A small robotics workshop teaches walking machines and shows them to visitors. It needs a six-legged walking robot whose legs are snake-like chains of like segments with slanted swivel joints, because its students want to study how such legs walk. One robot is wanted. It carries nothing beyond its own battery and electronics.

It walks on dry, flat indoor floors at 15 to 30 °C, over cable covers and through narrow doors, and one person carries it between rooms. Visitors stand close by, so one movement of a hand must switch off every drive. A jammed joint must lose power even if the controller has hung.

The students' programs run on an Arduino Mega 2560, 101.6 × 53.3 mm. It must be fitted as it is, with its USB-B socket in reach. The workshop charges 7.4 V packs outside the machine.

The maker is a one-person prototype shop with desktop printers, whose beds are 300 mm long. No moulds or press tools will be made.

| Need | Target or limit |
|---|---|
| Quantity | 1 a year |
| Mass, ready to walk | at most 9 kg |
| Width while walking | at most 700 mm |
| Step length | at least 40 mm |
| Lift of a swinging foot | at least 15 mm |
| Walking speed | at least 25 mm/s |
| Supply and mean draw while walking | 7.4 V, 95 W |
| Walking time on one charge | 0.35 h |
| Stop | all drives off by one hand movement |
| Jammed joint | power off within 2 s, without software |

**Design reasoning**

## What one leg has to bear

The robot stands on three feet while the other three swing. On the side with one foot down, that foot bears half the weight. My first estimate was 7 kg, and I size the joints for 7.5 kg: 7.5 × 9.81 / 2 = 37 N. The 9 kg limit is for the robot ready to walk, so I check the hip at that mass too, at the end.

The foot stands about 0.14 m outside the hip's face. A horizontal hinge there would need 37 × 0.14 = 5 N m. A swivel axis that points steeply down turns most of this into tilt on its bearings. At the end of a step the contact is 25 mm ahead of or behind the hip, so the hip's axis, at 45°, needs 37 × 0.025 × sin 45° = 0.65 N m. The foot is 0.11 m outside the middle of the hip's bearings, which must then take 37 × 0.11 = 4 N m of tilt. Bearings, more than torque, are the problem of this leg.

## How many swivels, and how slanted

Two joints a leg cannot keep a foot on a straight line at constant height, so the feet would scrub. Four would add six motors and 6 × 2.6 = 15.6 A of stall current. I take three: 18 like joints.

The slant sets how far a foot lifts. With a 74 mm foot, a quarter turn of the ankle from neutral raises the lowest edge by 26 mm at a 45° slant, but by only 12 mm at 30°, short of the 15 mm asked. I choose 45°. With the hip's face at 45° too, the second axis and the foot stand upright at neutral.

## Fitting a motor inside its own segment

The motor is a double-ended servo, 40 × 20 × 40 mm, with 2 N m at stall and 375°/s. It sits on the joint's axis. Its output disc is held by the plate below, and its case turns with the segment. The case, its bracket and a 7 mm screw pad reach 44 mm from the axis, which gives a 90 mm tube. The segment is 90 mm long on its axis; at 80 mm the bracket would run into the next plate.

A single-ended servo would put the tilt on one short output bearing. Here two discs, 51 mm apart over their outer faces, share it, at 4 / 0.051 = 78 N each. A slim ring bearing could take it all, but between the plate's screw heads, which reach out to a 78 mm circle, and the 90 mm outside there are only 6 mm a side for both races and their seats. Instead a loose ring of filled PTFE, 2.5 mm thick, lies 0.5 mm under the rim. A loaded leg leans onto it, and it takes about half the tilt. Its friction is 0.15 × 45 N × 0.043 m = 0.3 N m, so the hip needs 0.95 N m. I estimate the lasting torque at half of stall, 1 N m.

## Screws that stay tight in warm plastic

A servo may warm its pad to some 50 °C, where PLA creeps under a screw. All prints but the feet are PETG. Even so, the screws that join the metal brackets to the prints do not clamp plastic. Each of these 144 runs through a turned aluminium sleeve that stands metal on metal on the bracket. The print lies under the sleeve's flange with 0.02 mm of nip. That holds only if the printer repeats its seats as closely, so they must be measured, and sleeves turned anew for any that stray. The plate and rail screws still bear on the print itself; their hold after warm running isn't shown yet and has to be tested.

The fork round the servo's discs is 2 mm aluminium 5052. The bracket on its case is 3 mm, because its nut holes sit near the middle of the web, where 2 mm would yield under the full tilt. Both are cut by laser and bent, which needs no tooling of their own.

## Prints shaped for one builder

One segment, one yoke and one foot serve every place, left or right. Segments are printed solid on their rims. Yokes are printed solid and flat, with the post upright. Plates go on with three countersunk screws on a 72 mm circle. Two of these stand 3° off the thirds, so a plate fits one way only.

## A body that sets the hips at 45°

A printed body over 500 mm long does not fit the 300 mm bed. Two sawn 20 × 40 mm slotted rails, 530 mm long, carry the hips. Each rail is rolled by 45°, so a hip is a plain disc with a straight channel. Two printed cross pieces, 229 mm wide, join the rails and carry the battery and the tray.

Hips are 225 mm apart. A swinging foot's disc reaches about 88 mm along the rail from its hip, so two neighbours that both swung inward, in a student's own gait, would keep 49 mm. At 180 mm they would keep 4 mm.

## Leads through turning joints

Each joint turns ±90°, so slip rings are not needed. A servo's own lead is tied to its post with a free bight. Leads from joints further out pass each joint along its axis, where they only twist, then run down a duct behind the fork. A shelf in the segment holds the next servo's coupling. No lead slides. Each leg ends in one keyed nine-way plug.

## Power, stop and stall

A 6 Ah pack holds 7.4 × 6 = 44 Wh; 95 W for 0.35 h takes 33 Wh. The servo board splits the servos into two rails of nine: 9 × 2.6 = 23.4 A at stall, under a 25 A fuse each. A comparator for each servo watches its mean current and latches both rails off at 1.6 A, where the lasting torque takes 1.3 A. A small power bank feeds the controller apart from the drives.

A red rocker stands on a well in the tray. Its off edge is the robot's highest point, so a flat hand finds it first.

## Building and reaching it again

1. Fit both brackets to each servo.
2. Build each leg outward from its hip: yoke, wear ring, servo and segment, three times, then the foot. The two outer servos' leads are coupled and tied before their yokes go on, the hip's after the leg is bolted to the rail.
3. Slide the nuts into the rails, and bolt on the cross pieces and then the legs.
4. Fit the tray, controller, switch, board and batteries, then plug in.

The post screws have their heads outside the fork, so a straight driver reaches them once the segment is off. The pack unplugs for charging.

## Check against the brief

- **Quantity:** met. One robot needs no moulds or press tools.
- **Mass, 9 kg:** missed if every print is solid. The first estimate was 7 kg, but the drawn volumes then weigh nearly 10 kg, and the props come on top. Plastic must come out of the hips, cross pieces and feet before release, and the finished robot must be weighed.
- **Width, 700 mm:** met by the walking gait, at about 590 mm with feet swinging. The high step in the show turns hip, knee and ankle to 70°, 77° and 63°. Each raised foot then reaches 341 mm from the robot's middle, so the step spreads to about 680 mm; at 80°, 85° and 60° it would take about 710 mm.
- **Step and lift:** met by the geometry, with 48 mm against 40 and 22 mm against 15. Whether 22 mm clears the workshop's cable covers is open until it tells me their height.
- **Speed, 25 mm/s:** 48 mm in 1.5 s is 32 mm/s. The fastest joint turns 62° in 0.5 s, or 124°/s of 375. Met on paper; slip is to be tested.
- **7.4 V, 95 W and 0.35 h:** voltage met. The pack has the energy, but the draw is an estimate to be tested.
- **Hand stop:** designed in, with one rocker for all 18 drives; to be tested. The servo board's fuses, transistors and comparators are not drawn. It is a plain switch, not a two-channel emergency stop.
- **Jammed joint, 2 s:** designed for 1.5 s without the controller; to be tested.
- **Controller:** met. It is mounted whole, with its USB socket through the tray's wall. The power bank's cable uses that socket, and must come off while a computer is plugged in.
- **15 to 30 °C:** PETG is chosen for it; pad temperature is to be tested.

The weakest spot is a middle hip. At 9 kg its 0.95 N m grows to about 1.14 N m, over my estimate of what the servo can hold. It meets that load only while it turns at the end of a step, and has 2 N m at stall for it. Standing still it has no friction to overcome, and holds 0.65 × 9 / 7.5 = 0.78 N m. My 1 N m is a guess, so a hip servo must be tested warm at both loads; if it fails, the hips need a stronger one, with leads, plugs, fuses and stall guard to suit. The servo's pivots have no load rating that I can use; they and the PTFE rings will wear. The stall guard is no thermometer, so a servo held just under its limit still gets hot. Each servo needs a thermal fuse on its case, in its own plus lead; the temperature at which it opens is to be settled by test. There are no brakes, so the robot may sink when power goes. Nor are there end stops: software alone keeps each joint within ±90°. To catch a sinking body before it pins a hand, rubber-tipped props must stand under the rails; their length has to be worked out against the cable covers, and they add mass. The model that follows has neither the thermal fuses nor the props yet, and it must not be released before both are in it, its mass is within 9 kg with them, and the hip servo has passed its test.

design.py (build123d, millimetres) builds the pieces and their assembly, and ends with product, the parts list, where each made piece names the folder of its shop programs. Its other words: bodies: what moves as one, the first standing still; joins: how the copies of a body hold; joints: a tree, each at 0 in the pose drawn; flexible: thin and springy; cables: drawn only; order: each copy with the way it comes from, and how far; show: about six seconds of the product at work; yearly: how many are made in a year; spec: the ratings, loads, sizes and flows of such a product; drives: what moves each axis; balances: it walks, flies, swims or balances. Part 1 of 2:

FILE: design.py
"""Six-legged walker. Each leg is three like wedge segments that swivel on slanted faces."""

import math

from build123d import *


# Segment: the rim lies on z = 0, the short side and its pad at +x
TUBE_D = 90
LENGTH = 90  # rim to the centre of the slanted face
SLANT = 45
WALL = 2.5
FLANGE_T = 4
FLANGE_BEVEL = 1.5  # fills the corner between wall and flange, which is too sharp for a bead
FLANGE_BORE = 60
NOTCH_W, NOTCH_R, NOTCH_REACH = 20, 3, 43
PAD_X, PAD_W, PAD_TOP, PAD_R, PAD_BLEND = 44, 32, 55, 5, 5
AXLE_Z = 29  # middle of servo, pad screws and access hole
ACCESS_D = 17
HAUNCH_R = 46  # the wall thickens toward the pad along this arc
GUIDE_DEPTH, GUIDE_W = 4, 4  # ribs that locate the case bracket
BOSS_D, BOSS_L = 10, 9  # round the flange's screws
PLATE_CIRCLE = 72
PLATE_ANGLES = (57, 180, 303)  # two stand 3 degrees off the thirds, so that a plate goes on one way only
PILOT_D, PILOT_L, PILOT_MOUTH = 2.4, 8, 3.2  # for thread-forming screws
GAP = 1  # rim to plate
SLIP = 0.3  # a side, where sheet metal slides into a print
LEAD_IN = 0.8
# A shelf over the servo cradles the next servo's coupling, and its eye leads the extensions along the joint's axis
SHELF_Z, SHELF_W, SHELF_T = 80, 8, 4
EYE_D, EYE_WALL, EYE_SLIT = 6.5, 2.5, 1.6  # a flat lead slips in edgewise
CRADLE_X, CRADLE_WALL, CRADLE_TIE_Y = -20, 2, -7
WIRE_NOTCH, WIRE_SILL = 6.6, 1.4  # in the end walls that keep a plug in its socket

# Yoke: the underside lies on z = 0, the post at +x
RING_T = 5.5
HEAD_SUNK, PLATE_SCREW_L = 0.5, 12  # the plate screws' countersunk heads centre the plate without play
KEYHOLE_D, KEYHOLE_REACH = 38, 30
RIB_D, RIB_TOP = 63, 9.5  # inside the tube the gussets run on round the keyhole: a flat print would peel
DUCT_W, DUCT_DEPTH = 4.5, 3  # behind the horn bracket, for the leads of the joints further out
POST_TOP, POST_X_ROOT, POST_X_TOP, POST_HALF_W, POST_R = 61.5, 36.5, 32.5, 12, 2
POST_BLEND, POST_BEVEL = 1.5, 1.5  # at the root and the top of its back
GUSSET_X, GUSSET_HALF_W = 5, 27
GUSSET, GUSSET_TOP = ((10.5, 9.5), (13.5, 15.5), (16, 23.5), (21, 34.5), (25, 44.5)), 52.5  # x and z along its edge
POST_ROWS, POST_SPARE_ROWS, POST_COLUMN = 15, 5, 5  # holes, from the middle of the bracket's web
SPARE_HOLE_D = 2.8

# Thrust ring: grey PTFE, loose in a rebate of the yoke's plate, 0.5 under the rim
# A lone leg's 37 N tilt its hip with 4 N m, which would close 1 mm. The ring takes half of that tilt: 45 N, and 0.3 N m of friction at 0.15.
THRUST_T, THRUST_SUNK, THRUST_SPIGOT_D = 2.5, 2, 81  # thicker than the widest running gap, so that it stays on its spigot

# Sleeve: one round each pad screw and post screw, which is tightened to 0.6 N m (830 N over the drag of its patch)
# The screw clamps the sleeve to the bracket, metal on metal. The print lies under the flat flange, and takes only the nip and the leg's load (80 N, 5 MPa).
SLEEVE_D, SLEEVE_BORE, SLEEVE_FLANGE_D, SLEEVE_FLANGE_T, SLEEVE_BEVEL = 5.2, 3.2, 7, 2, 0.1
# The lathe's length offset is set to the measured seats of the first segment and yoke, which one printer repeats.
SLEEVE_PLAY, SLEEVE_NIP = 0.2, 0.02  # in its hole; by which its flange presses the print when it is home

# Foot
DISC_T, PEG_D, FOOT_L, ROOT_R, TIP_R = 5, 33, 74, 10, 10

# Servo: the middle of its axis is the origin, the output at -z, the long end at +x
CASE_L, CASE_W, CASE_H, CASE_NEAR, CASE_R, CASE_BEVEL = 40, 20, 40, 10, 1.2, 0.8
CASE_SEAMS = (-9, 7)
CASE_SCREW_X, CASE_SCREW_Y, CASE_SCREW_DEPTH = (13, 27), 7, 6
COLLAR_D, COLLAR_H = 10, 1.5
SPLINE_D, SPLINE_TEETH, SPLINE_DEPTH, SPLINE_SUNK = 5.9, 25, 0.3, 5  # 25T servo spline
IDLER_PEG_D, IDLER_PEG_BORE, LID_SCREW_X = 6, 2.5, -7
IDLER_FLOAT = 0.5  # the idler slides on its peg: pushed home, it lets the horn bracket on
HORN_D, HORN_T, HORN_WEB, HORN_CIRCLE, HORN_SPAN, HORN_BEVEL = 20, 2.5, 1, 14, 51, 0.4
BOOT, BOOT_Z = (4, 7, 4), 9
SERVO_TURN = 90  # each way from neutral

# Brackets: each is bent to an inner radius of its thickness
BRACKET_W, HORN_SHEET = 20, 2
CASE_SHEET = 3  # thicker than the horn bracket for the clinch nuts' holes in its web
CASE_PLAY = 0.2  # between the case bracket's arms and the case, until their screws are tight
HORN_WEB_X = 27  # outside of the horn bracket's web
CASE_WEB_X, CASE_ARM_X, CASE_ARM_R, CASE_ARM_NOTCH = 37, 10, 2, 11
BRACKET_BORE, CASE_BORE_X = 8, 20
ARM_HOLE_ANGLES = (0, 45, 90, 180, 270, 315)
ARM_HOLE_D = 3.2
CLINCH_HOLE, CLINCH_SHANK, CLINCH_D, CLINCH_H = 4.2, 0.9, 6.3, 1.5  # M3 self-clinching nut
PAD_SCREW_L = 12
M2_CLEAR, M3_CLEAR, M4_CLEAR, CSK_D = 2.2, 3.4, 4.5, 6.2

# Frame: x across, y along the rails, heights from the rails' centres
RAIL_X, RAIL_Z, RAIL_ROLL = 86, 318.2, 45
RAIL_W, RAIL_H, RAIL_L, RAIL_R = 40, 20, 530, 1.5  # 2040 profile, slot 6
SLOT_W, SLOT_LIP, SLOT_ROOM, SLOT_STEP, SLOT_DEPTH = 6.2, 1.6, 11, 3.4, 6.1
RAIL_PORT_D, RAIL_WEB = 4.2, 1.6
RAIL_PLAY = 0.1  # a side
NUT_L, NUT_W, NUT_T, NUT_BEVEL, NUT_NECK_W, NUT_NECK = 13, 10, 3.5, 2, 5.8, 1  # M4 nut for slot 6
NUT_END, NUT_BALL_D, NUT_BALL_Y = 4.5, 2.5, 6  # its sprung ball keeps it where it is set
HIP_PITCH, HIP_T, HIP_BOLT_Y, HIP_RECESS_D, HIP_GROOVE = 225, 30, 25, 10, 9
CHEEK = 10  # printed solid under the head of a rail screw, which is tightened to 0.5 N m (13 MPa under its washer)
RAIL_SCREW_L, WASHER_D, WASHER_T = 16, 9, 0.8  # M4 with a captive washer
CROSS_Y, CROSS_L, CROSS_UNDER, CROSS_BOLT_Y = 150, 60, -4, 17.5
CROSS_BACK = 20  # behind the rail

# Controller tray: its underside lies on z = 0, the socket wall at +y
TRAY_W, TRAY_L, TRAY_H, TRAY_WALL, TRAY_FLOOR = 76, 130, 28, 3, 3
TRAY_SCREW_X, TRAY_SCREW_Y = 12, 18
TRAY_RIB_W, TRAY_RIB_T, TRAY_BOSS_D, TRAY_POST_D = 7, 5, 7, 5
MEGA_L, MEGA_W, MEGA_Z, MEGA_OFF = 101.6, 53.3, 12, 3  # Arduino Mega 2560
MEGA_HOLES = ((15.2, 50.8), (14, 2.5), (66, 35.6), (66, 7.6))
MEGA_RESTS = ((90.2, 50.8), (96.5, 2.5))  # its other two holes: posts under them take the push of the end strip's plug
USB_B_Y, USB_B, USB_B_OUT, USB_B_MOUTH = 38.1, (16, 12, 11), 6, (9, 8.4, 7.6)  # USB-B socket
JACK_Y, JACK, JACK_OUT = 7.6, (13, 9, 11), 2
MEGA_STRIPS = ((36.8, 2.5, 8), (59.7, 2.5, 8), (82.6, 2.5, 8), (30.7, 50.8, 10), (54.6, 50.8, 8), (77.5, 50.8, 8))  # middle, ways
MEGA_END_STRIP_X, END_COLUMNS, STRIP_H = 95.6, 18, 8.5  # two rows: both grounds, then D53 down to D22, then 5 V
KEYED_WAYS = (23, 34)  # counted from the grounds; pegs shut these two sockets, and the plug has no pin there
CRIMP_HOUSING_H, CRIMP_FLOOR = 14, 4  # the controller's plug: crimped pins in one housing for a soldered pin strip
SADDLE_AT, SADDLE, SADDLE_CAP = (-15, -57, 32), (15, 10), 2.5  # the plug's wires are tied down on it

# Stop switch: a 21 x 15 rocker, snapped into the top of a well at the tray's inner end, and struck from above
# Its panel slopes as much as the rocker tips, so that the off edge is the robot's highest point until the switch has snapped over.
SWITCH_AT, SWITCH_RIM, SWITCH_CUT, SWITCH_DEPTH = (15, -55.4, 38), (21, 15, 2), (19.4, 13.2), 12.5
SWITCH_PANEL, SWITCH_WALL, SWITCH_ROOM, SWITCH_BARB = 2, 2, 26, 0.5
SWITCH_ROCKER, SWITCH_TILT, SWITCH_TAB, SWITCH_TAB_PITCH = (16.5, 11, 3), 10, (0.8, 4.8, 7.5), 7

# Servo board: upright on the tray's inner end, its parts toward -y
BOARD_W, BOARD_TOP, BOARD_BOTTOM, BOARD_T, BOARD_R, BOARD_Z = 76, 22, -56, 1.6, 2, 51
BOARD_HOLE_X, BOARD_HOLE_ROWS = 33, (16, -4, -51)  # the last row is screwed to the cover alone
COVER_H, COVER_FLOOR, COVER_WALL = 8, 2.5, 2  # shuts in the board's solder side, where the battery's pins stand out
COVER_POSTS, COVER_POST_D = ((0, 1), (0, -20), (-11, -50), (11, -50)), 4  # take the push of the plugs
PIN_PITCH, PIN_SIDE, PIN_OUT, PIN_TAIL = 2.54, 0.64, 6, 3  # 0.1 inch headers
CONTACT_GRIP, CRIMP_ROOM = 0.03, 1.8  # a contact's hold on its pin; the cavity that a crimped wire enters
CHANNELS = 18
LEAD_ROWS = (-1, 0, 1)  # pulse, plus, ground
LEG_SOCKET_X, LEG_SOCKET_ROWS, LEG_WAYS = 13.5, (7, -5, -17), 9  # front, middle, rear
SIGNAL_AT, SIGNAL_WAYS = (0, 17.5), CHANNELS + 2  # ground, 18 pulses, rail on or off
GROUND_AT, GROUND_WAYS = (-31.5, 9.4), 2  # the controller's second ground, on a plug of its own
BALANCE_AT, BALANCE_WAYS = (23.5, -44.5), 3  # minus, between the cells, plus
STOP_AT, STOP_WAYS = (-22.5, -44.5), 4  # off, common, on, and an empty way that tells it from the balance plug
FUSE_X, FUSE_Y, FUSE_PEG_D = 15.5, -32, 2.4  # a blade fuse's holder on each side
XT60_AT, XT60, XT60_PITCH, XT60_PIN_D, XT60_HOLE = (0, -37), (15.6, 8.2, 12), 7.2, 3.5, 4.5  # XT60 connector
XT60_MOUTH, XT60_GRIP, XT60_PIN_SUNK = 7.5, 8, 1
XH_PITCH, XH_HOLE, XH_ENDS, XH_W, XH_H = 2.5, 0.95, 4.9, 5.75, 7  # JST XH: shrouded, keyed, with a detent
XH_OFF, XH_WALL, XH_FLOOR, XH_PLUG_H = -0.5, 0.85, 2, 7.5

# Leads
SERVO_PLUG, SERVO_PLUG_KEY = (7.8, 2.7, 14), 0.7  # JR servo plug, keyed by two cut corners
SHROUD, SHROUD_DEPTH = (10, 4.4, 19), 10  # its mate on the extension lead
KEEPER_WALL, KEEPER_END, KEEPER_BARB = 0.8, 1.2, 0.4  # the safety clip on a hip servo's coupling
ARM_TIE_X = 16  # where the extensions are tied to a horn bracket's upper arm
LEAD_TIE_W, LEAD_TIE_T, LEAD_TIE_HEAD = 2.5, 1, (3, 4.5, 4.5)
HIP_MOUTH, LANE = (-33, 0, -30), 4.5  # where the leads leave a hip, and their pitch there

# Supply
BATTERY, BATTERY_X, BATTERY_R = (155, 47, 17), -8, 3
BATTERY_WINDOW, BATTERY_WRAP = (34, 10.5), 0.5  # the open end of its shrink sleeve
TIE_X, TIE_W, TIE_T, TIE_HEAD = 46, 3.6, 1.2, (6.2, 6.4, 4.6)
BANK, BANK_AT, BANK_R = (32, 95, 22), (57, 155), 9
USB_A, USB_A_GRIP, USB_B_GRIP, USB_CABLE_D = (12, 12, 4.5), (16, 26, 8), (12, 22, 11), 4.5  # USB-A shell, 12 x 4.5
USB_B_SHELL, USB_A_DEPTH, USB_RELIEF = (USB_B_MOUTH[1], 13, USB_B_MOUTH[2]), 10, 8
WIRE_D, MAIN_D = 1.3, 3.6  # 22 and 12 AWG

# Hip, knee and ankle of each leg, in degrees from the middle of the servo's travel
STRIDE = {
    "right front": (2, -16, -34),
    "right middle": (-9, 16, 70),
    "right rear": (5, -20, -31),
    "left front": (15, -29, -82),
    "left middle": (11, 2, 21),
    "left rear": (3, -34, -87),
}

TUBE_R = TUBE_D / 2
FACE = Pos(0, 0, LENGTH) * Rot(0, SLANT, 0)
YOKE_AXLE_Z = RING_T + GAP + AXLE_Z
PAD_PITCH = HORN_CIRCLE / math.sqrt(2)
CASE_SPAN = CASE_H + CASE_PLAY
DUCT_X = HORN_WEB_X + DUCT_DEPTH
SLEEVE_L = PAD_X - CASE_WEB_X
POST_SEAT_X = HORN_WEB_X + SLEEVE_L
SLEEVE_SEAT = ((SLEEVE_D + SLEEVE_PLAY) / 2, (SLEEVE_FLANGE_D + SLEEVE_PLAY) / 2, SLEEVE_FLANGE_T - SLEEVE_NIP, SLEEVE_L + 1)  # radii and depths
COUPLED_L = SHROUD[2] - SHROUD_DEPTH + SERVO_PLUG[2]
COUPLED_MIDDLE = SERVO_PLUG[2] - COUPLED_L / 2  # from the face on which the plug seats
HIP_AXIS = HIP_T - RAIL_H / 2  # hip's face to the rail's centre
CHEEK_X = RAIL_W / 2 + RAIL_PLAY + CHEEK
DECK = (CHEEK_X + RAIL_H / 2 + CROSS_BACK) * math.sin(math.radians(RAIL_ROLL))
PLATE_HOLES = [(PLATE_CIRCLE / 2 * math.cos(math.radians(a)), PLATE_CIRCLE / 2 * math.sin(math.radians(a))) for a in PLATE_ANGLES]
PAD_HOLES = [(y * PAD_PITCH / 2, z * PAD_PITCH / 2) for y in (-1, 1) for z in (-1, 1)]
POST_HOLES = [(y, z) for y in (-POST_COLUMN, POST_COLUMN) for z in (-POST_ROWS, POST_ROWS)]
SPARE_HOLES = [(y, z) for z in (-POST_SPARE_ROWS, POST_SPARE_ROWS) for y in (-POST_COLUMN, POST_COLUMN)]  # the lower two take the lead's tie
CASE_HOLES = [(x, y) for x in CASE_SCREW_X for y in (-CASE_SCREW_Y, CASE_SCREW_Y)]
HORN_HOLES = [(HORN_CIRCLE / 2 * x, HORN_CIRCLE / 2 * y) for x, y in ((0, 1), (0, -1), (1, 0), (-1, 0))]
TRAY_HOLES = [(x, y) for x in (-TRAY_SCREW_X, TRAY_SCREW_X) for y in (-TRAY_SCREW_Y, TRAY_SCREW_Y)]
HIP_BOLTS = ((1, 0), (-1, -HIP_BOLT_Y), (-1, HIP_BOLT_Y))  # cheek, place along the rail
MEGA_IN_TRAY = Pos(MEGA_OFF - MEGA_W / 2, TRAY_L / 2 - TRAY_WALL - 0.5, MEGA_Z) * Rot(0, 0, -90)
END_STRIP = Pos(MEGA_END_STRIP_X, MEGA_W / 2 + PIN_PITCH, BOARD_T + STRIP_H) * Rot(0, 0, 90)
SWITCH_IN_TRAY = Pos(*SWITCH_AT) * Rot(0, 0, 180) * Rot(0, SWITCH_TILT, 0)
BOARD_HOLES = [(x, y) for y in BOARD_HOLE_ROWS for x in (-BOARD_HOLE_X, BOARD_HOLE_X)]
TRAY_BOARD_HOLES, COVER_HOLES = BOARD_HOLES[:4], BOARD_HOLES[4:]
LEG_SOCKETS = [(x, y) for x in (-LEG_SOCKET_X, LEG_SOCKET_X) for y in LEG_SOCKET_ROWS]
XT60_PINS = [(XT60_AT[0], XT60_AT[1] + way * XT60_PITCH / 2) for way in (-1, 1)]  # minus, plus
UP = (Align.CENTER, Align.CENTER, Align.MIN)
DOWN = (Align.CENTER, Align.CENTER, Align.MAX)


def columns(count, pitch):
    return [(i - (count - 1) / 2) * pitch for i in range(count)]


def end_ways():
    """The sockets of the controller's end strip, in pairs from its grounds."""
    return [(x, y) for x in columns(END_COLUMNS, PIN_PITCH) for y in columns(2, PIN_PITCH)]


def xh_pins(at, ways):
    return [(at[0] + x, at[1]) for x in columns(ways, XH_PITCH)]


def keyhole(d, reach):
    """A round opening with a notch for the leads, which ends at x = reach."""
    with BuildSketch() as opening:
        Circle(d / 2)
        with Locations((reach / 2, 0)):
            SlotOverall(abs(reach), NOTCH_W)
        fillet([v for v in opening.vertices() if v.Y and math.isclose(math.hypot(v.X, v.Y), d / 2) and v.X * reach > 0], NOTCH_R)
    return opening.sketch


def lead_shelf():
    """From a segment's long wall to its axis."""
    with BuildPart() as shelf:
        with Locations((0, 0, SHELF_Z)):
            Box(TUBE_R, SHELF_W, SHELF_T, align=(Align.MAX, Align.CENTER, Align.MAX))
            Cylinder(EYE_D / 2 + EYE_WALL, SHELF_T, align=DOWN)
            Hole(EYE_D / 2, SHELF_T)
        chamfer([e for e in shelf.edges().filter_by(GeomType.CIRCLE) if e.radius < EYE_D / 2 + SLIP], LEAD_IN)
        with Locations((0, 0, SHELF_Z)):
            Box(EYE_SLIT, EYE_D + EYE_WALL, SHELF_T, align=(Align.CENTER, Align.MIN, Align.MAX), mode=Mode.SUBTRACT)
        with Locations((CRADLE_X, 0, SHELF_Z - SHELF_T)):
            Box(SHROUD[0], COUPLED_L + 2 * (SLIP + CRADLE_WALL), SHELF_T + SHROUD[1], align=UP)
        with Locations((CRADLE_X, 0, SHELF_Z)):
            Box(SHROUD[0], COUPLED_L + 2 * SLIP, SHROUD[1], align=UP, mode=Mode.SUBTRACT)
        with Locations((CRADLE_X, 0, SHELF_Z + WIRE_SILL)):
            Box(WIRE_NOTCH, 2 * COUPLED_L, SHROUD[1], align=UP, mode=Mode.SUBTRACT)
    return shelf.part


def make_segment():
    flange_drop = FLANGE_T / math.cos(math.radians(SLANT))
    channel_w, channel_top = BRACKET_W + 2 * SLIP, AXLE_Z + CASE_SPAN / 2 + CASE_SHEET + SLIP
    with BuildPart() as pad:
        with Locations((PAD_X, 0, 0)):
            Box(PAD_X / 2, PAD_W, PAD_TOP, align=(Align.MAX, Align.CENTER, Align.MIN))
        fillet([e for e in pad.edges() if e.center().X > PAD_X / 2 + 1 and e.center().Z > 1], PAD_R)
    with BuildPart() as room:
        with BuildSketch():
            Circle(TUBE_R - WALL)
        with BuildSketch(Plane(Pos(0, 0, -flange_drop) * FACE)):
            Circle(TUBE_R - WALL)
        loft(ruled=True)
        chamfer(room.edges().sort_by(Axis.Z)[-1], FLANGE_BEVEL)
        with Locations((CASE_WEB_X - GUIDE_DEPTH - HAUNCH_R, 0, 0)):
            Cylinder(HAUNCH_R, 2 * LENGTH, align=UP, mode=Mode.INTERSECT)
        with Locations(FACE):
            with Locations(*PLATE_HOLES):
                Cylinder(BOSS_D / 2, BOSS_L, align=DOWN, mode=Mode.SUBTRACT)
        with Locations((CASE_WEB_X - GUIDE_DEPTH, 0, 0)):
            Box(TUBE_R, channel_w + 2 * GUIDE_W, channel_top, align=(Align.MIN, Align.CENTER, Align.MIN), mode=Mode.SUBTRACT)
        Box(CASE_WEB_X, channel_w, channel_top, align=(Align.MIN, Align.CENTER, Align.MIN))
        with BuildSketch():  # lead-in of the bracket's channel
            Rectangle(2 * (CASE_WEB_X + LEAD_IN), channel_w + 2 * LEAD_IN)
        with BuildSketch(Plane.XY.offset(LEAD_IN)):
            Rectangle(2 * CASE_WEB_X, channel_w)
        loft()
        add(lead_shelf(), mode=Mode.SUBTRACT)
    with BuildPart() as segment:
        with BuildSketch():
            Circle(TUBE_R)
        with BuildSketch(Plane(FACE)):
            Circle(TUBE_R)
        loft(ruled=True)
        add(pad.part)
        curved = [e for e in segment.edges() if e.geom_type not in (GeomType.LINE, GeomType.CIRCLE)]
        fillet([e for e in curved if e.center().X > PAD_X / 2 and e.center().Z < PAD_TOP + SLIP], PAD_BLEND)
        add(room.part, mode=Mode.SUBTRACT)
        extrude(FACE * keyhole(FLANGE_BORE, NOTCH_REACH), amount=-FLANGE_T - 1, mode=Mode.SUBTRACT)
        with Locations(FACE):
            with Locations(*PLATE_HOLES):
                CounterSinkHole(PILOT_D / 2, PILOT_MOUTH / 2, PILOT_L, 90)
        with Locations(Plane.YZ.offset(PAD_X)):
            with Locations(*[(y, AXLE_Z + z) for y, z in PAD_HOLES]):
                CounterBoreHole(*SLEEVE_SEAT)
        with BuildSketch(Plane.YZ):
            with Locations((0, AXLE_Z)):
                Circle(ACCESS_D / 2)
        extrude(amount=-TUBE_R, mode=Mode.SUBTRACT)
    return segment.part


def make_yoke():
    with BuildPart() as post:
        with BuildSketch(Plane.XZ):
            with BuildLine():
                Polyline((HORN_WEB_X, GUSSET_TOP), (HORN_WEB_X, POST_TOP), (POST_X_TOP, POST_TOP), (POST_X_ROOT, RING_T), (GUSSET_X, RING_T))
                Spline((GUSSET_X, RING_T), *GUSSET, (HORN_WEB_X, GUSSET_TOP))
            make_face()
        extrude(amount=GUSSET_HALF_W, both=True)
        with BuildSketch():
            Polygon((GUSSET_X, -GUSSET_HALF_W), (POST_X_ROOT, -POST_HALF_W), (POST_X_ROOT, POST_HALF_W), (GUSSET_X, GUSSET_HALF_W), align=None)
        extrude(amount=POST_TOP, mode=Mode.INTERSECT)
        fillet([e for e in post.edges() if e.center().X > POST_X_TOP and e.length > GUSSET_TOP], POST_R)
        chamfer(post.edges().group_by(Axis.Z)[-1].sort_by(Axis.X)[-1], POST_BEVEL)
        Cylinder(RIB_D / 2, RIB_TOP, align=UP)
        with Locations((HORN_WEB_X, 0, YOKE_AXLE_Z - HORN_SPAN / 2 - HORN_SHEET)):  # the horn bracket's slot and ledge
            Box(HORN_WEB_X, BRACKET_W + 2 * SLIP, POST_TOP, align=(Align.MAX, Align.CENTER, Align.MIN), mode=Mode.SUBTRACT)
    with BuildPart() as yoke:
        Cylinder(TUBE_R, RING_T - THRUST_SUNK, align=UP)
        Cylinder(THRUST_SPIGOT_D / 2, RING_T, align=UP)
        chamfer(yoke.edges().sort_by(Axis.Z)[-1], SLIP)
        add(post.part)
        fillet(yoke.edges().filter_by(GeomType.LINE).filter_by_position(Axis.Z, RING_T, RING_T).sort_by(Axis.X)[-1], POST_BLEND)
        extrude(keyhole(KEYHOLE_D, -KEYHOLE_REACH), amount=POST_TOP, mode=Mode.SUBTRACT)
        Box(DUCT_X, DUCT_W, POST_TOP, align=(Align.MIN, Align.CENTER, Align.MIN), mode=Mode.SUBTRACT)
        with Locations(*[(x, y, RING_T - HEAD_SUNK) for x, y in PLATE_HOLES]):
            CounterSinkHole(M3_CLEAR / 2, CSK_D / 2, RING_T, 90)
            Cylinder(CSK_D / 2, HEAD_SUNK, align=UP, mode=Mode.SUBTRACT)
        with Locations(Plane.YZ.offset(POST_SEAT_X)):
            with Locations(*[(y, YOKE_AXLE_Z + z) for y, z in POST_HOLES]):  # heads outside, for a straight driver
                CounterBoreHole(*SLEEVE_SEAT)
                Cylinder(SLEEVE_SEAT[1], POST_X_ROOT - POST_SEAT_X, align=UP, mode=Mode.SUBTRACT)
        with Locations(*[(DUCT_X, 0, YOKE_AXLE_Z + z) for z in (-POST_ROWS, POST_ROWS)]):  # here the sleeves are the duct's walls
            Box(DUCT_DEPTH, 2 * POST_COLUMN, DUCT_W, align=(Align.MAX, Align.CENTER, Align.CENTER), mode=Mode.SUBTRACT)
        with Locations(Plane.YZ.offset(POST_X_ROOT)):
            with Locations(*[(y, YOKE_AXLE_Z + z) for y, z in SPARE_HOLES]):
                Hole(SPARE_HOLE_D / 2, POST_X_ROOT - HORN_WEB_X + 1)
    return yoke.part


def make_thrust_ring():
    with BuildPart() as ring:
        with BuildSketch():
            Circle(TUBE_R - SLIP)
            Circle(THRUST_SPIGOT_D / 2 + SLIP, mode=Mode.SUBTRACT)
        extrude(amount=THRUST_T)
    return ring.part


def make_sleeve():
    """The flange's top lies on z = 0."""
    with BuildPart() as sleeve:
        Cylinder(SLEEVE_FLANGE_D / 2, SLEEVE_FLANGE_T, align=DOWN)
        Cylinder(SLEEVE_D / 2, SLEEVE_L, align=DOWN)
        chamfer(sleeve.edges().sort_by(Axis.Z)[0], SLEEVE_BEVEL)
        CounterSinkHole(SLEEVE_BORE / 2, CSK_D / 2, SLEEVE_L, 90)
    return sleeve.part


def make_foot():
    with BuildPart() as foot:
        with BuildSketch(Plane.XZ) as half:
            Polygon((0, 0), (TUBE_R, 0), (TUBE_R, DISC_T), (PEG_D / 2, DISC_T), (PEG_D / 2, FOOT_L), (0, FOOT_L), align=None)
            fillet(half.vertices().group_by(Axis.X)[1].sort_by(Axis.Y)[0], ROOT_R)
            fillet(half.vertices().group_by(Axis.Y)[-1].sort_by(Axis.X)[-1], TIP_R)
        revolve(axis=Axis.Z)
        with Locations(*[(x, y, DISC_T - HEAD_SUNK) for x, y in PLATE_HOLES]):
            CounterSinkHole(M3_CLEAR / 2, CSK_D / 2, DISC_T, 90)
            Cylinder(CSK_D / 2, HEAD_SUNK, align=UP, mode=Mode.SUBTRACT)
    return foot.part


def make_hip():
    """The yoke's face lies on z = 0, the upper cheek at +x; the rail runs along y."""
    with BuildPart() as hip:
        Cylinder(TUBE_R, HIP_T, align=DOWN)
        with Locations((0, 0, -HIP_AXIS)):
            Box(RAIL_W + 2 * RAIL_PLAY, TUBE_D, RAIL_H, mode=Mode.SUBTRACT)
        chamfer(hip.edges().group_by(Axis.Z)[0].filter_by(GeomType.LINE), LEAD_IN)
        extrude(keyhole(KEYHOLE_D, -KEYHOLE_REACH), amount=-HIP_T, mode=Mode.SUBTRACT)
        with BuildSketch(Plane.YZ):  # the leads' way out
            with Locations((0, -HIP_T)):
                RectangleRounded(NOTCH_W + 2, 2 * HIP_GROOVE, HIP_GROOVE - 1)
        extrude(amount=-TUBE_R, mode=Mode.SUBTRACT)
        with BuildSketch():  # from the yoke's duct to the keyhole
            SlotOverall(2 * (DUCT_X + 2), DUCT_W + 2)
            split(bisect_by=Plane.YZ)
        extrude(amount=-HIP_GROOVE, mode=Mode.SUBTRACT)
        with Locations(*PLATE_HOLES):
            CounterSinkHole(PILOT_D / 2, PILOT_MOUTH / 2, PILOT_L + 1, 90)
        with Locations(*[Pos(cheek * TUBE_R, y, -HIP_AXIS) * Rot(0, cheek * 90, 0) for cheek, y in HIP_BOLTS]):
            CounterBoreHole(M4_CLEAR / 2, HIP_RECESS_D / 2, TUBE_R - CHEEK_X, TUBE_R - RAIL_W / 2)
    return hip.part


def rail_at(side):
    """A rail's centre: +x up and outward across its width, +z down and outward. side: 1 left, -1 right."""
    return Rot(0, 0, 90 - 90 * side) * Pos(RAIL_X, 0, 0) * Rot(0, 90 + RAIL_ROLL, 0) * Rot(0, 0, 180)


def make_cross_piece():
    half, back = RAIL_W / 2 + RAIL_PLAY, -RAIL_H / 2
    turned = lambda u, n: ((p := (rail_at(1) * Pos(u, 0, n)).position).X, p.Z)
    heel = turned(-CHEEK_X, -back)
    outline = [(0, DECK), turned(CHEEK_X, back - CROSS_BACK), turned(CHEEK_X, -back), turned(half + LEAD_IN, -back), turned(half, -back - LEAD_IN), turned(half, back),
               turned(-half, back), turned(-half, -back - LEAD_IN), turned(-half - LEAD_IN, -back), heel, (heel[0] - (CROSS_UNDER - heel[1]), CROSS_UNDER), (0, CROSS_UNDER)]
    with BuildPart() as cross:
        with BuildSketch(Plane.XZ):
            Polygon(*outline[::-1], align=None)
            mirror(about=Plane.YZ)
        extrude(amount=CROSS_L / 2, both=True)
        with Locations(*[rail_at(side) * place for side in (1, -1) for place in cross_bolts()]):
            Hole(M4_CLEAR / 2, CHEEK + 1)
        with Locations(*[(x, y, DECK) for x, y in TRAY_HOLES]):
            Hole(PILOT_D / 2, PILOT_L + 1)
    return cross.part


def cross_bolts():
    return [Pos(cheek * CHEEK_X, y, 0) * Rot(0, cheek * 90, 0) for cheek in (1, -1) for y in (-CROSS_BOLT_Y, CROSS_BOLT_Y)]


def rail_section():
    slope = SLOT_DEPTH - SLOT_STEP
    half = [(SLOT_W / 2, 1), (SLOT_W / 2, -SLOT_LIP), (SLOT_ROOM / 2, -SLOT_LIP), (SLOT_ROOM / 2, -SLOT_STEP), (SLOT_ROOM / 2 - slope, -SLOT_DEPTH)]
    core, skin = SLOT_DEPTH, RAIL_H / 2 - RAIL_WEB
    waist = RAIL_H / 2 - SLOT_ROOM / 2 - RAIL_WEB
    quarter = [(core, SLOT_ROOM / 2 - slope), (waist, SLOT_ROOM / 2 - slope + core - waist), (waist, skin)]
    side = [(x, -y) for x, y in quarter[::-1]] + quarter
    with BuildSketch() as section:
        RectangleRounded(RAIL_W, RAIL_H, RAIL_R)
        faces = [Pos(x, y * RAIL_H / 2) * Rot(0, 0, 90 - 90 * y) for x in (-RAIL_H / 2, RAIL_H / 2) for y in (-1, 1)]
        with Locations(*faces, *[Pos(x * RAIL_W / 2, 0) * Rot(0, 0, -90 * x) for x in (-1, 1)]):
            Polygon(*[(-x, y) for x, y in half], *half[::-1], align=None, mode=Mode.SUBTRACT)
        Polygon(*side, *[(-x, -y) for x, y in side], align=None, mode=Mode.SUBTRACT)
        with GridLocations(RAIL_H, 0, 2, 1):
            Circle(RAIL_PORT_D / 2, mode=Mode.SUBTRACT)
    return section.sketch


def make_rail():
    with BuildPart() as rail:
        extrude(rail_section(), amount=RAIL_L / 2, both=True)
    return rail.part


def channel(web_x, span, reach, sheet):
    """A U of sheet seen along y: the web's outside at web_x, the arms span apart and ending at x = reach."""
    with BuildSketch(Plane.XZ) as profile:
        with Locations((web_x, 0)):
            RectangleRounded(4 * abs(web_x - reach), span + 2 * sheet, 2 * sheet, align=(Align.MAX, Align.CENTER))
        with Locations((web_x - sheet, 0)):
            RectangleRounded(4 * abs(web_x - reach), span, sheet, align=(Align.MAX, Align.CENTER), mode=Mode.SUBTRACT)
        with Locations((reach, 0)):
            Rectangle(web_x - reach, 2 * span, align=(Align.MIN, Align.CENTER), mode=Mode.INTERSECT)
    return profile.sketch


def make_horn_bracket():
    with BuildPart() as bracket:
        extrude(channel(HORN_WEB_X, HORN_SPAN, -BRACKET_W / 2, HORN_SHEET), amount=BRACKET_W / 2, both=True)
        with BuildSketch():
            Circle(BRACKET_W / 2)
            Rectangle(HORN_WEB_X, BRACKET_W, align=(Align.MIN, Align.CENTER))
            Circle(BRACKET_BORE / 2, mode=Mode.SUBTRACT)
            with Locations(*[Rot(0, 0, a) * Pos(HORN_CIRCLE / 2, 0) for a in ARM_HOLE_ANGLES]):
                Circle(ARM_HOLE_D / 2, mode=Mode.SUBTRACT)
        extrude(amount=HORN_SPAN, both=True, mode=Mode.INTERSECT)
        with Locations(Plane.YZ.offset(HORN_WEB_X)):
            with Locations(*POST_HOLES):
                Hole(CLINCH_HOLE / 2, HORN_SHEET)
            with Locations(*SPARE_HOLES):
                Hole(SPARE_HOLE_D / 2, HORN_SHEET)
    return bracket.part


def make_case_bracket():
    with BuildPart() as bracket:
        extrude(channel(CASE_WEB_X, CASE_SPAN, CASE_ARM_X, CASE_SHEET), amount=BRACKET_W / 2, both=True)
        with BuildSketch() as arm:
            with Locations((CASE_ARM_X, 0)):
                Rectangle(CASE_WEB_X - CASE_ARM_X, BRACKET_W, align=(Align.MIN, Align.CENTER))
            fillet(arm.vertices().group_by(Axis.X)[0], CASE_ARM_R)
            Circle(CASE_ARM_NOTCH, mode=Mode.SUBTRACT)
            with Locations((CASE_BORE_X, 0)):
                Circle(BRACKET_BORE / 2, mode=Mode.SUBTRACT)
            with Locations(*CASE_HOLES):
                Circle(M2_CLEAR / 2, mode=Mode.SUBTRACT)
        extrude(amount=CASE_H, both=True, mode=Mode.INTERSECT)
        with Locations(Plane.YZ.offset(CASE_WEB_X)):
            with Locations(*PAD_HOLES):
                Hole(CLINCH_HOLE / 2, CASE_SHEET)
    return bracket.part


def spline():
    steps = 2 * SPLINE_TEETH
    radii = [SPLINE_D / 2 - SPLINE_DEPTH * (k % 2) for k in range(steps)]
    with BuildSketch() as teeth:
        Polygon(*[(r * math.cos(k * math.tau / steps), r * math.sin(k * math.tau / steps)) for k, r in enumerate(radii)], align=None)
    return teeth.sketch


def make_servo_case():
    with BuildPart() as case:
        with Locations((CASE_L / 2 - CASE_NEAR, 0, 0)):
            Box(CASE_L, CASE_W, CASE_H)
        fillet(case.edges().filter_by(Axis.Z), CASE_R)
        chamfer(case.faces().filter_by(Axis.Z).edges(), CASE_BEVEL)
        for z in CASE_SEAMS:  # gear cover, metal middle and lid
            with BuildSketch(Plane.XY.offset(z)):
                with Locations((CASE_L / 2 - CASE_NEAR, 0)):
                    Rectangle(CASE_L + 1, CASE_W + 1)
                    RectangleRounded(CASE_L - 0.6, CASE_W - 0.6, CASE_R, mode=Mode.SUBTRACT)
            extrude(amount=-0.3, mode=Mode.SUBTRACT)
        with Locations((0, 0, -CASE_H / 2)):
            Cylinder(COLLAR_D / 2, COLLAR_H, align=DOWN)
        with Locations((0, 0, -CASE_H / 2 - COLLAR_H)):
            Cylinder(SPLINE_D / 2 + 0.03, SPLINE_SUNK, align=UP, mode=Mode.SUBTRACT)
        with Locations((0, 0, CASE_H / 2)):
            Cylinder(IDLER_PEG_D / 2, (HORN_SPAN - CASE_H) / 2 - IDLER_FLOAT, align=UP)
            Cylinder(IDLER_PEG_BORE / 2, HORN_SPAN, align=UP, mode=Mode.SUBTRACT)
        with Locations((-CASE_NEAR, 0, BOOT_Z)):
            Box(*BOOT, align=(Align.MAX, Align.CENTER, Align.CENTER))
        with Locations(*[place for way in (1, -1) for place in case_seats(way, CASE_H / 2, CASE_HOLES)]):
            Hole(2 / 2, CASE_SCREW_DEPTH)
        with Locations(*[(LID_SCREW_X, y, CASE_H / 2) for y in (-CASE_SCREW_Y, CASE_SCREW_Y)]):
            Hole(2 / 2, CASE_SCREW_DEPTH)
    return case.part


def case_seats(way, height, holes):
    return [Pos(x, y, way * height) * Rot(90 - 90 * way, 0, 0) for x, y in holes]


def make_servo_output():
    tip = HORN_WEB - HORN_SPAN / 2
    with BuildPart() as output:
        with Locations((0, 0, -CASE_H / 2 - COLLAR_H)):
            Cylinder(SPLINE_D / 2, SPLINE_SUNK, align=UP)
        extrude(Pos(0, 0, tip) * spline(), amount=-CASE_H / 2 - COLLAR_H - tip)
        with Locations((0, 0, tip)):
            Cylinder(3 / 2, CASE_SCREW_DEPTH + 1, align=UP, mode=Mode.SUBTRACT)
    return output.part


def make_horn():
    face = -HORN_SPAN / 2
    with BuildPart() as horn:
        with Locations((0, 0, face)):
            Cylinder(HORN_D / 2, HORN_T, align=UP)
            chamfer(horn.edges().sort_by(Axis.Z)[0], HORN_BEVEL)
            Cylinder(COLLAR_D / 2, -face - CASE_H / 2 - COLLAR_H - SLIP, align=UP)
            Cylinder(ARM_HOLE_D / 2, HORN_WEB, align=UP, mode=Mode.SUBTRACT)
            with Locations(*HORN_HOLES):
                Cylinder(3 / 2, HORN_T, align=UP, mode=Mode.SUBTRACT)
        extrude(Pos(0, 0, face + HORN_WEB) * spline(), amount=CASE_H, mode=Mode.SUBTRACT)
    return horn.part


def make_idler():
    with BuildPart() as idler:
        with Locations((0, 0, HORN_SPAN / 2)):
            Cylinder(HORN_D / 2, HORN_T, align=DOWN)
            chamfer(idler.edges().sort_by(Axis.Z)[-1], HORN_BEVEL)
            Cylinder(COLLAR_D / 2, (HORN_SPAN - CASE_H) / 2 - IDLER_FLOAT, align=DOWN)
            Hole(IDLER_PEG_D / 2 + 0.03)
            with Locations(*HORN_HOLES):
                Hole(3 / 2, HORN_T)
    return idler.part


def switch_well(wall, under):
    """An upright shaft that ends so far under the switch's sloping panel."""
    with BuildPart() as well:
        with Locations(SWITCH_AT[:2]):
            Box(SWITCH_ROOM + 2 * wall, SWITCH_CUT[1] + 2 * wall, 2 * SWITCH_AT[2], align=UP)
        split(bisect_by=Plane(SWITCH_IN_TRAY).offset(-under), keep=Keep.BOTTOM)
    return well.part


def make_tray():
    with BuildPart() as tray:
        Box(TRAY_W, TRAY_L, TRAY_H, align=UP)
        with Locations((0, 0, TRAY_FLOOR)):
            Box(TRAY_W - 2 * TRAY_WALL, TRAY_L - 2 * TRAY_WALL, TRAY_H, align=UP, mode=Mode.SUBTRACT)
        with Locations(*[(x, TRAY_WALL - TRAY_L / 2, 0) for x in (-BOARD_HOLE_X, BOARD_HOLE_X)]):
            Box(TRAY_RIB_W, TRAY_RIB_T, TRAY_H, align=(Align.CENTER, Align.MIN, Align.MIN))
        with Locations(*[Pos(x, -TRAY_L / 2, BOARD_Z - DECK + y) * Rot(90, 0, 0) for x, y in TRAY_BOARD_HOLES]):
            Hole(PILOT_D / 2, TRAY_RIB_T + TRAY_WALL)
        add(switch_well(SWITCH_WALL, 0))
        add(switch_well(0, SWITCH_PANEL), mode=Mode.SUBTRACT)  # open below for the switch's wires
        with Locations(SWITCH_IN_TRAY):
            Box(*SWITCH_CUT, 2 * SWITCH_PANEL, align=DOWN, mode=Mode.SUBTRACT)
        with Locations(SADDLE_AT):
            Box(*SADDLE, SADDLE_AT[2], align=DOWN)
            with Locations((0, 0, -SADDLE_CAP)):  # the tie's tunnel
                Box(SADDLE[0], LEAD_TIE_W + 2 * SLIP, 2 * LEAD_TIE_T, align=DOWN, mode=Mode.SUBTRACT)
        with Locations(*[(x, y, TRAY_FLOOR) for x, y in TRAY_HOLES]):
            Hole(M3_CLEAR / 2, TRAY_FLOOR)
        with Locations(MEGA_IN_TRAY):
            with Locations(*MEGA_HOLES):
                Cylinder(TRAY_BOSS_D / 2, MEGA_Z - TRAY_FLOOR, align=DOWN)
                Hole(PILOT_D / 2, MEGA_Z - TRAY_FLOOR)
            with Locations(*MEGA_RESTS):
                Cylinder(TRAY_POST_D / 2, MEGA_Z - TRAY_FLOOR, align=DOWN)
            for y, (_, wide, high) in ((USB_B_Y, USB_B), (JACK_Y, JACK)):
                with Locations((0, y, BOARD_T + high / 2)):
                    Box(2 * (TRAY_WALL + 1), wide + 1, high + 1, mode=Mode.SUBTRACT)
    return tray.part


def make_controller():
    """The corner beside the barrel socket is the origin."""
    on_board = (Align.MIN, Align.CENTER, Align.MIN)
    with BuildPart() as mega:
        Box(MEGA_L, MEGA_W, BOARD_T, align=Align.MIN)
        with Locations((-USB_B_OUT, USB_B_Y, BOARD_T)):
            Box(*USB_B, align=on_board)
            with Locations((0, 0, USB_B[2] / 2)):
                Box(*USB_B_MOUTH, align=(Align.MIN, Align.CENTER, Align.CENTER), mode=Mode.SUBTRACT)
        with Locations((-JACK_OUT, JACK_Y, BOARD_T)):
            Box(*JACK, align=on_board)
        with BuildSketch(Plane.YZ.offset(-JACK_OUT)):
            with Locations((JACK_Y, BOARD_T + 6.5)):
                Circle(6.3 / 2)
                Circle(2 / 2, mode=Mode.SUBTRACT)
        extrude(amount=JACK[1], mode=Mode.SUBTRACT)
        strips = [(Pos(x, y, BOARD_T + STRIP_H), ways, 1) for x, y, ways in MEGA_STRIPS] + [(END_STRIP, END_COLUMNS, 2)]
        for top, ways, rows in strips:
            with Locations(top):
                Box(ways * PIN_PITCH, rows * PIN_PITCH, STRIP_H, align=DOWN)
                with GridLocations(PIN_PITCH, PIN_PITCH, ways, rows):
                    Box(PIN_SIDE - CONTACT_GRIP, PIN_SIDE - CONTACT_GRIP, PIN_OUT + 1, align=DOWN, mode=Mode.SUBTRACT)
        with Locations((53, MEGA_W / 2, BOARD_T)):  # processor
            Box(14, 14, 1.2, align=UP)
        with Locations((17.5, 10, BOARD_T), (24.5, 10, BOARD_T)):  # capacitors
            Cylinder(6.3 / 2, 5.5, align=UP)
        with BuildSketch(Plane.XY.offset(BOARD_T)):  # crystal
            with Locations((21, MEGA_W / 2)):
                SlotOverall(11, 4.5)
        extrude(amount=3.5)
        with Locations((75, MEGA_W / 2, BOARD_T)):  # reset button
            Box(6, 6, 2.5, align=UP)
            Cylinder(3 / 2, 3.5, align=UP)
        with Locations((65, MEGA_W / 2, BOARD_T)):  # programming header
            Box(2 * PIN_PITCH, 3 * PIN_PITCH, PIN_PITCH, align=UP)
            with GridLocations(PIN_PITCH, PIN_PITCH, 2, 3):
                Box(PIN_SIDE, PIN_SIDE, STRIP_H, align=UP)
        with Locations(*[(x, y, BOARD_T) for x, y in MEGA_HOLES + MEGA_RESTS]):
            Hole(ARM_HOLE_D / 2, BOARD_T)
    return mega.part


def make_stop_switch():
    """The rim seats on z = 0."""
    long, wide = (size - SLIP for size in SWITCH_CUT)
    with BuildPart() as switch:
        Box(*SWITCH_RIM, align=UP)
        fillet(switch.edges().filter_by(Axis.Z), 1)
        Box(long, wide, SWITCH_DEPTH, align=DOWN)
        with Locations(Pos(0, 0, SWITCH_RIM[2]) * Rot(0, SWITCH_TILT, 0)):
            Box(*SWITCH_ROCKER)
        with BuildSketch(Plane.XZ):  # snap wings
            Polygon((long / 2, -SWITCH_PANEL), (long / 2, -2 * SWITCH_DEPTH / 3), (SWITCH_CUT[0] / 2 + SWITCH_BARB, -SWITCH_PANEL), align=None)
            mirror(about=Plane.YZ)
        extrude(amount=wide / 4, both=True)
        with Locations((0, 0, -SWITCH_DEPTH)):
            with GridLocations(SWITCH_TAB_PITCH, 0, 3, 1):
                Box(*SWITCH_TAB, align=DOWN)
    return switch.part


def board_outline(inset):
    with BuildSketch() as outline:
        with Locations((0, (BOARD_TOP + BOARD_BOTTOM) / 2)):
            RectangleRounded(BOARD_W - 2 * inset, BOARD_TOP - BOARD_BOTTOM - 2 * inset, BOARD_R)
    return outline.sketch


def make_servo_board():
    sockets = [(SIGNAL_AT, SIGNAL_WAYS), (BALANCE_AT, BALANCE_WAYS), (STOP_AT, STOP_WAYS), (GROUND_AT, GROUND_WAYS), *[(at, LEG_WAYS) for at in LEG_SOCKETS]]
    pegs = [(x, FUSE_Y) for x in (-FUSE_X, FUSE_X)]
    with BuildPart() as board:
        with BuildSketch():
            add(board_outline(0))
            for d, places in ((ARM_HOLE_D, BOARD_HOLES), (XT60_HOLE, XT60_PINS), (FUSE_PEG_D, pegs), *[(XH_HOLE, xh_pins(*socket)) for socket in sockets]):
                with Locations(*places):
                    Circle(d / 2, mode=Mode.SUBTRACT)
        extrude(amount=BOARD_T)
    return board.part


def make_board_cover():
    """The board lies on z = 0."""
    with BuildPart() as cover:
        extrude(board_outline(0), amount=-COVER_H)
        extrude(board_outline(COVER_WALL), amount=COVER_FLOOR - COVER_H, mode=Mode.SUBTRACT)
        with Locations(*BOARD_HOLES):
            Cylinder(TRAY_BOSS_D / 2, COVER_H, align=DOWN)
        with Locations(*COVER_POSTS):
            Cylinder(COVER_POST_D / 2, COVER_H, align=DOWN)
        with Locations(*TRAY_BOARD_HOLES):
            Hole(M3_CLEAR / 2, COVER_H)
        with Locations(*COVER_HOLES):
            Hole(PILOT_D / 2, COVER_H)
    return cover.part


def make_controller_plug():
    """It seats on z = 0 and covers the whole end strip. The ways without a wire have a pin too, for their grip."""
    with BuildPart() as plug:
        Box(END_COLUMNS * PIN_PITCH, 2 * PIN_PITCH, CRIMP_HOUSING_H, align=UP)
        with Locations(*[(x, y, CRIMP_FLOOR) for x, y in end_ways()]):
            Box(CRIMP_ROOM, CRIMP_ROOM, CRIMP_HOUSING_H, align=UP, mode=Mode.SUBTRACT)
        with Locations(*[at for way, at in enumerate(end_ways()) if way not in KEYED_WAYS]):
            Box(PIN_SIDE, PIN_SIDE, PIN_OUT, align=DOWN)
    return plug.part


def make_keying_peg():
    with BuildPart() as peg:
        Box(PIN_SIDE, PIN_SIDE, PIN_OUT + 1, align=DOWN)
    return peg.part


def servo_plug_outline(play):
    with BuildSketch() as outline:
        Rectangle(SERVO_PLUG[0] + play, SERVO_PLUG[1] + play)
        chamfer(outline.vertices().group_by(Axis.Y)[0], SERVO_PLUG_KEY)
    return outline.sketch


def make_servo_plug():
    with BuildPart() as plug:
        extrude(servo_plug_outline(0), amount=SERVO_PLUG[2])
        with GridLocations(PIN_PITCH, 0, len(LEAD_ROWS), 1):
            Box(PIN_SIDE - CONTACT_GRIP, PIN_SIDE - CONTACT_GRIP, PIN_OUT, align=UP, mode=Mode.SUBTRACT)
            with Locations((0, 0, PIN_OUT)):
                Box(CRIMP_ROOM, CRIMP_ROOM, SERVO_PLUG[2], align=UP, mode=Mode.SUBTRACT)
    return plug.part


def make_extension_socket():
    """The plug seats on z = 0."""
    with BuildPart() as socket:
        with Locations((0, 0, SHROUD_DEPTH)):
            Box(*SHROUD, align=DOWN)
        extrude(servo_plug_outline(0.1), amount=SHROUD_DEPTH, mode=Mode.SUBTRACT)
        with GridLocations(PIN_PITCH, 0, len(LEAD_ROWS), 1):
            Box(PIN_SIDE, PIN_SIDE, PIN_OUT, align=UP)
            with Locations((0, 0, -PIN_TAIL)):
                Box(CRIMP_ROOM, CRIMP_ROOM, SHROUD[2], align=DOWN, mode=Mode.SUBTRACT)
    return socket.part

def make_plug_keeper():
    """Snaps sideways over a coupling, whose middle is the origin; its ends keep the plug in the socket."""
    wide, high, long = SHROUD[0] / 2, SHROUD[1] / 2, COUPLED_L / 2 + SLIP
    with BuildPart() as keeper:
        with BuildSketch():
            Polygon((0, -high - KEEPER_WALL), (wide + KEEPER_WALL, -high - KEEPER_WALL), (wide + KEEPER_WALL, high + KEEPER_END), (wide + KEEPER_BARB, high + KEEPER_END),
                    (wide - KEEPER_BARB, high), (wide, high), (wide, -high), (0, -high), align=None)
            mirror(about=Plane.YZ)
        extrude(amount=COUPLED_L / 4, both=True)
        with Locations((0, -high, 0)):
            Box(SHROUD[0], KEEPER_WALL, 2 * (long + KEEPER_END), align=(Align.CENTER, Align.MAX, Align.CENTER))
        with BuildSketch(*[Plane.XY.offset(way * (long + KEEPER_END / 2)) for way in (-1, 1)]):
            Rectangle(*SHROUD[:2])
            with Locations((0, WIRE_SILL)):
                Rectangle(WIRE_NOTCH, SHROUD[1], mode=Mode.SUBTRACT)
        extrude(amount=KEEPER_END / 2, both=True)
    return keeper.part


def xt60_outline(inset):
    """The two cut corners key the plug."""
    with BuildSketch() as outline:
        Rectangle(XT60[0] - 2 * inset, XT60[1] - 2 * inset)
        chamfer(outline.vertices().group_by(Axis.X)[0], XT60[1] / 4)
    return outline.sketch


def make_battery_socket():
    floor = XT60[2] - XT60_MOUTH
    with BuildPart() as socket:
        extrude(xt60_outline(0), amount=XT60[2])
        extrude(Pos(0, 0, floor) * xt60_outline(1), amount=XT60_MOUTH, mode=Mode.SUBTRACT)
        with GridLocations(XT60_PITCH, 0, 2, 1):
            Cylinder(XT60_PIN_D / 2, XT60[2] - XT60_PIN_SUNK, align=UP)
            Cylinder(XT60_HOLE / 2 - 0.1, PIN_TAIL, align=DOWN)
    return socket.part


def make_battery_plug():
    with BuildPart() as plug:
        extrude(xt60_outline(0), amount=XT60_GRIP)
        extrude(xt60_outline(1), amount=-XT60_MOUTH)
        with GridLocations(XT60_PITCH, 0, 2, 1):
            with Locations((0, 0, -XT60_PIN_SUNK)):
                Cylinder((XT60_PIN_D - CONTACT_GRIP) / 2, XT60_MOUTH, align=DOWN, mode=Mode.SUBTRACT)
                Cylinder(MAIN_D / 2 + SLIP, XT60[2], align=UP, mode=Mode.SUBTRACT)  # solder cup
    return plug.part


def xh_mouth(ways):
    """The rib on one side keys the plug."""
    span = (ways - 1) * XH_PITCH
    with BuildSketch() as mouth:
        with Locations((0, XH_OFF)):
            Rectangle(span + XH_ENDS - 2 * XH_WALL, XH_W - 2 * XH_WALL)
            Rectangle(span, XH_W / 2, align=(Align.CENTER, Align.MIN))
    return mouth.sketch


def xh_socket(ways):
    with BuildPart() as socket:
        with Locations((0, XH_OFF, 0)):
            Box((ways - 1) * XH_PITCH + XH_ENDS, XH_W, XH_H, align=UP)
        extrude(Pos(0, 0, XH_FLOOR) * xh_mouth(ways), amount=XH_H, mode=Mode.SUBTRACT)
        with Locations((0, 0, -PIN_TAIL)):
            with GridLocations(XH_PITCH, 0, ways, 1):
                Box(PIN_SIDE, PIN_SIDE, PIN_TAIL + PIN_OUT, align=UP)
    return socket.part


def xh_plug(ways):
    with BuildPart() as plug:
        extrude(xh_mouth(ways), amount=XH_PLUG_H)
        with GridLocations(XH_PITCH, 0, ways, 1):
            Box(PIN_SIDE - CONTACT_GRIP, PIN_SIDE - CONTACT_GRIP, XH_PLUG_H, align=UP, mode=Mode.SUBTRACT)
            with Locations((0, 0, PIN_OUT - XH_FLOOR)):
                Box(CRIMP_ROOM, CRIMP_ROOM, XH_PLUG_H, align=UP, mode=Mode.SUBTRACT)
    return plug.part


def make_servo_header():
    return xh_socket(LEG_WAYS)


def make_leg_plug():
    return xh_plug(LEG_WAYS)


def make_signal_header():
    return xh_socket(SIGNAL_WAYS)


def make_signal_plug():
    return xh_plug(SIGNAL_WAYS)


def make_balance_socket():
    return xh_socket(BALANCE_WAYS)


def make_balance_plug():
    return xh_plug(BALANCE_WAYS)


def make_switch_socket():
    return xh_socket(STOP_WAYS)


def make_switch_plug():
    return xh_plug(STOP_WAYS)


def make_ground_socket():
    return xh_socket(GROUND_WAYS)


def make_ground_plug():
    return xh_plug(GROUND_WAYS)


def make_battery():
    with BuildPart() as pack:
        Box(*BATTERY, align=UP)
        fillet(pack.edges(), BATTERY_R)
        with BuildSketch(Plane.YZ.offset(-BATTERY[0] / 2)):
            with Locations((0, BATTERY[2] / 2)):
                SlotOverall(*BATTERY_WINDOW)
        extrude(amount=BATTERY_WRAP, mode=Mode.SUBTRACT)
    return pack.part


def small_tie(half):
    """Drawn closed round an outline, given by its half above the x axis; the head stands on it at +x."""
    with BuildPart() as tie:
        with BuildSketch():
            loop = Polygon(*half, *[(x, -y) for x, y in half[::-1]], align=None)
            offset(amount=LEAD_TIE_T)
            add(loop, mode=Mode.SUBTRACT)
        extrude(amount=LEAD_TIE_W / 2, both=True)
        with Locations((half[0][0], 0, -LEAD_TIE_W / 2)):
            Box(*LEAD_TIE_HEAD, align=(Align.MIN, Align.CENTER, Align.MIN))
    return tie.part


def make_lead_tie():
    """Through the post and the horn bracket's web, with the servo's lead flat under it."""
    lean = (POST_X_ROOT - POST_X_TOP) / (POST_TOP - RING_T)
    back = POST_X_ROOT - lean * (YOKE_AXLE_Z - POST_SPARE_ROWS - LEAD_TIE_W / 2 - RING_T)
    web, side = HORN_WEB_X - HORN_SHEET, POST_COLUMN - LEAD_TIE_T / 2
    return small_tie([(back, side), (web, side), (web - WIRE_D, 1.5 * WIRE_D)])


def arm_tie(leads):
    """Round a horn bracket's upper arm and the extensions that lie on it."""
    return small_tie([(leads * WIRE_D, 1.5 * WIRE_D), (0, BRACKET_W / 2), (-HORN_SHEET, BRACKET_W / 2)])


def make_hip_arm_tie():
    return arm_tie(2)


def make_knee_arm_tie():
    return arm_tie(1)


def make_cradle_tie():
    return small_tie([(SHROUD[1], SHROUD[0] / 2), (-SHELF_T, SHROUD[0] / 2)])


def make_signal_tie():
    """Round the saddle's cap and two layers of wires."""
    return small_tie([(2 * WIRE_D, SADDLE[0] / 2), (-SADDLE_CAP, SADDLE[0] / 2)])


def make_cable_tie():
    """Drawn closed round a cross piece and the battery on it."""
    top, corner = DECK + BATTERY[2], BATTERY[1] / 2 - BATTERY_R / 2
    half = [(CROSS_L / 2, CROSS_UNDER), (CROSS_L / 2, DECK), (BATTERY[1] / 2, top - BATTERY_R / 2), (corner, top)]
    with BuildPart() as tie:
        with BuildSketch(Plane.YZ):
            loop = Polygon(*half, *[(-y, z) for y, z in half[::-1]], align=None)
            offset(amount=TIE_T)
            add(loop, mode=Mode.SUBTRACT)
        extrude(amount=TIE_W / 2, both=True)
        with Locations((0, 0, top)):
            Box(*TIE_HEAD, align=UP)
    return tie.part


def make_power_bank():
    with BuildPart() as bank:
        Box(*BANK, align=UP)
        fillet(bank.edges().filter_by(Axis.Y), BANK_R)
        fillet(bank.faces().filter_by(Axis.Y).edges(), 2)
        with Locations((0, BANK[1] / 2, BANK[2] / 2)):  # USB-A socket
            Box(USB_A[0], USB_A_DEPTH, USB_A[2], align=(Align.CENTER, Align.MAX, Align.CENTER), mode=Mode.SUBTRACT)
    return bank.part


def usb_plug(shell, grip):
    """The shell's tip is the origin, the cable leaves toward +y."""
    along = (Align.CENTER, Align.MIN, Align.CENTER)
    with BuildPart() as plug:
        with Locations((0, shell[1], 0)):
            Box(*grip, align=along)
        fillet(plug.edges().filter_by(Axis.Y), grip[2] / 4)
        Box(shell[0] + CONTACT_GRIP, shell[1], shell[2] + CONTACT_GRIP, align=along)
        with Locations(Pos(0, shell[1] + grip[1], 0) * Rot(-90, 0, 0)):
            Cone(USB_CABLE_D / 2 + 1.2, USB_CABLE_D / 2 + 0.5, USB_RELIEF, align=UP)
    return plug.part


def make_usb_a_plug():
    return usb_plug(USB_A, USB_A_GRIP)


def make_usb_b_plug():
    return usb_plug(USB_B_SHELL, USB_B_GRIP)


def pan_screw(d, length, head_d, head_h, point):
    """Cross-recessed pan head; point is the length of the tapered tip."""
    tip = d / 2 - min(point, 0.4 * d)
    with BuildPart() as screw:
        with BuildSketch(Plane.XZ):
            with BuildLine():
                Polyline((0.3 * head_d, head_h), (0, head_h), (0, -length), (tip, -length), (d / 2, point - length), (d / 2, 0), (head_d / 2, 0), (head_d / 2, 0.45 * head_h))
                RadiusArc((head_d / 2, 0.45 * head_h), (0.3 * head_d, head_h), -head_h)
            make_face()
        revolve(axis=Axis.Z)
        extrude(Pos(0, 0, head_h) * cross_recess(d), amount=-0.6 * head_h, mode=Mode.SUBTRACT)
    return screw.part


def cross_recess(d):
    with BuildSketch() as recess:
        Rectangle(0.9 * d, 0.25 * d)
        Rectangle(0.25 * d, 0.9 * d)
    return recess.sketch


def countersunk_screw(d, length, head_d, point):
    """Cross-recessed; the head's top is the origin, and point is the length of the tapered tip."""
    with BuildPart() as screw:
        with BuildSketch(Plane.XZ):
            Polygon((0, 0), (0, -length), (d / 2 - point / 2, -length), (d / 2, point - length), (d / 2, (d - CSK_D) / 2), (head_d / 2, (head_d - CSK_D) / 2), (head_d / 2, 0), align=None)
        revolve(axis=Axis.Z)
        extrude(cross_recess(d), amount=-d / 2, mode=Mode.SUBTRACT)
    return screw.part


def make_pad_screw():
    return countersunk_screw(3, PAD_SCREW_L, 5.6, 0.35)  # ISO 7046 M3


def make_plate_screw():
    return countersunk_screw(3, PLATE_SCREW_L, 5.6, 1)
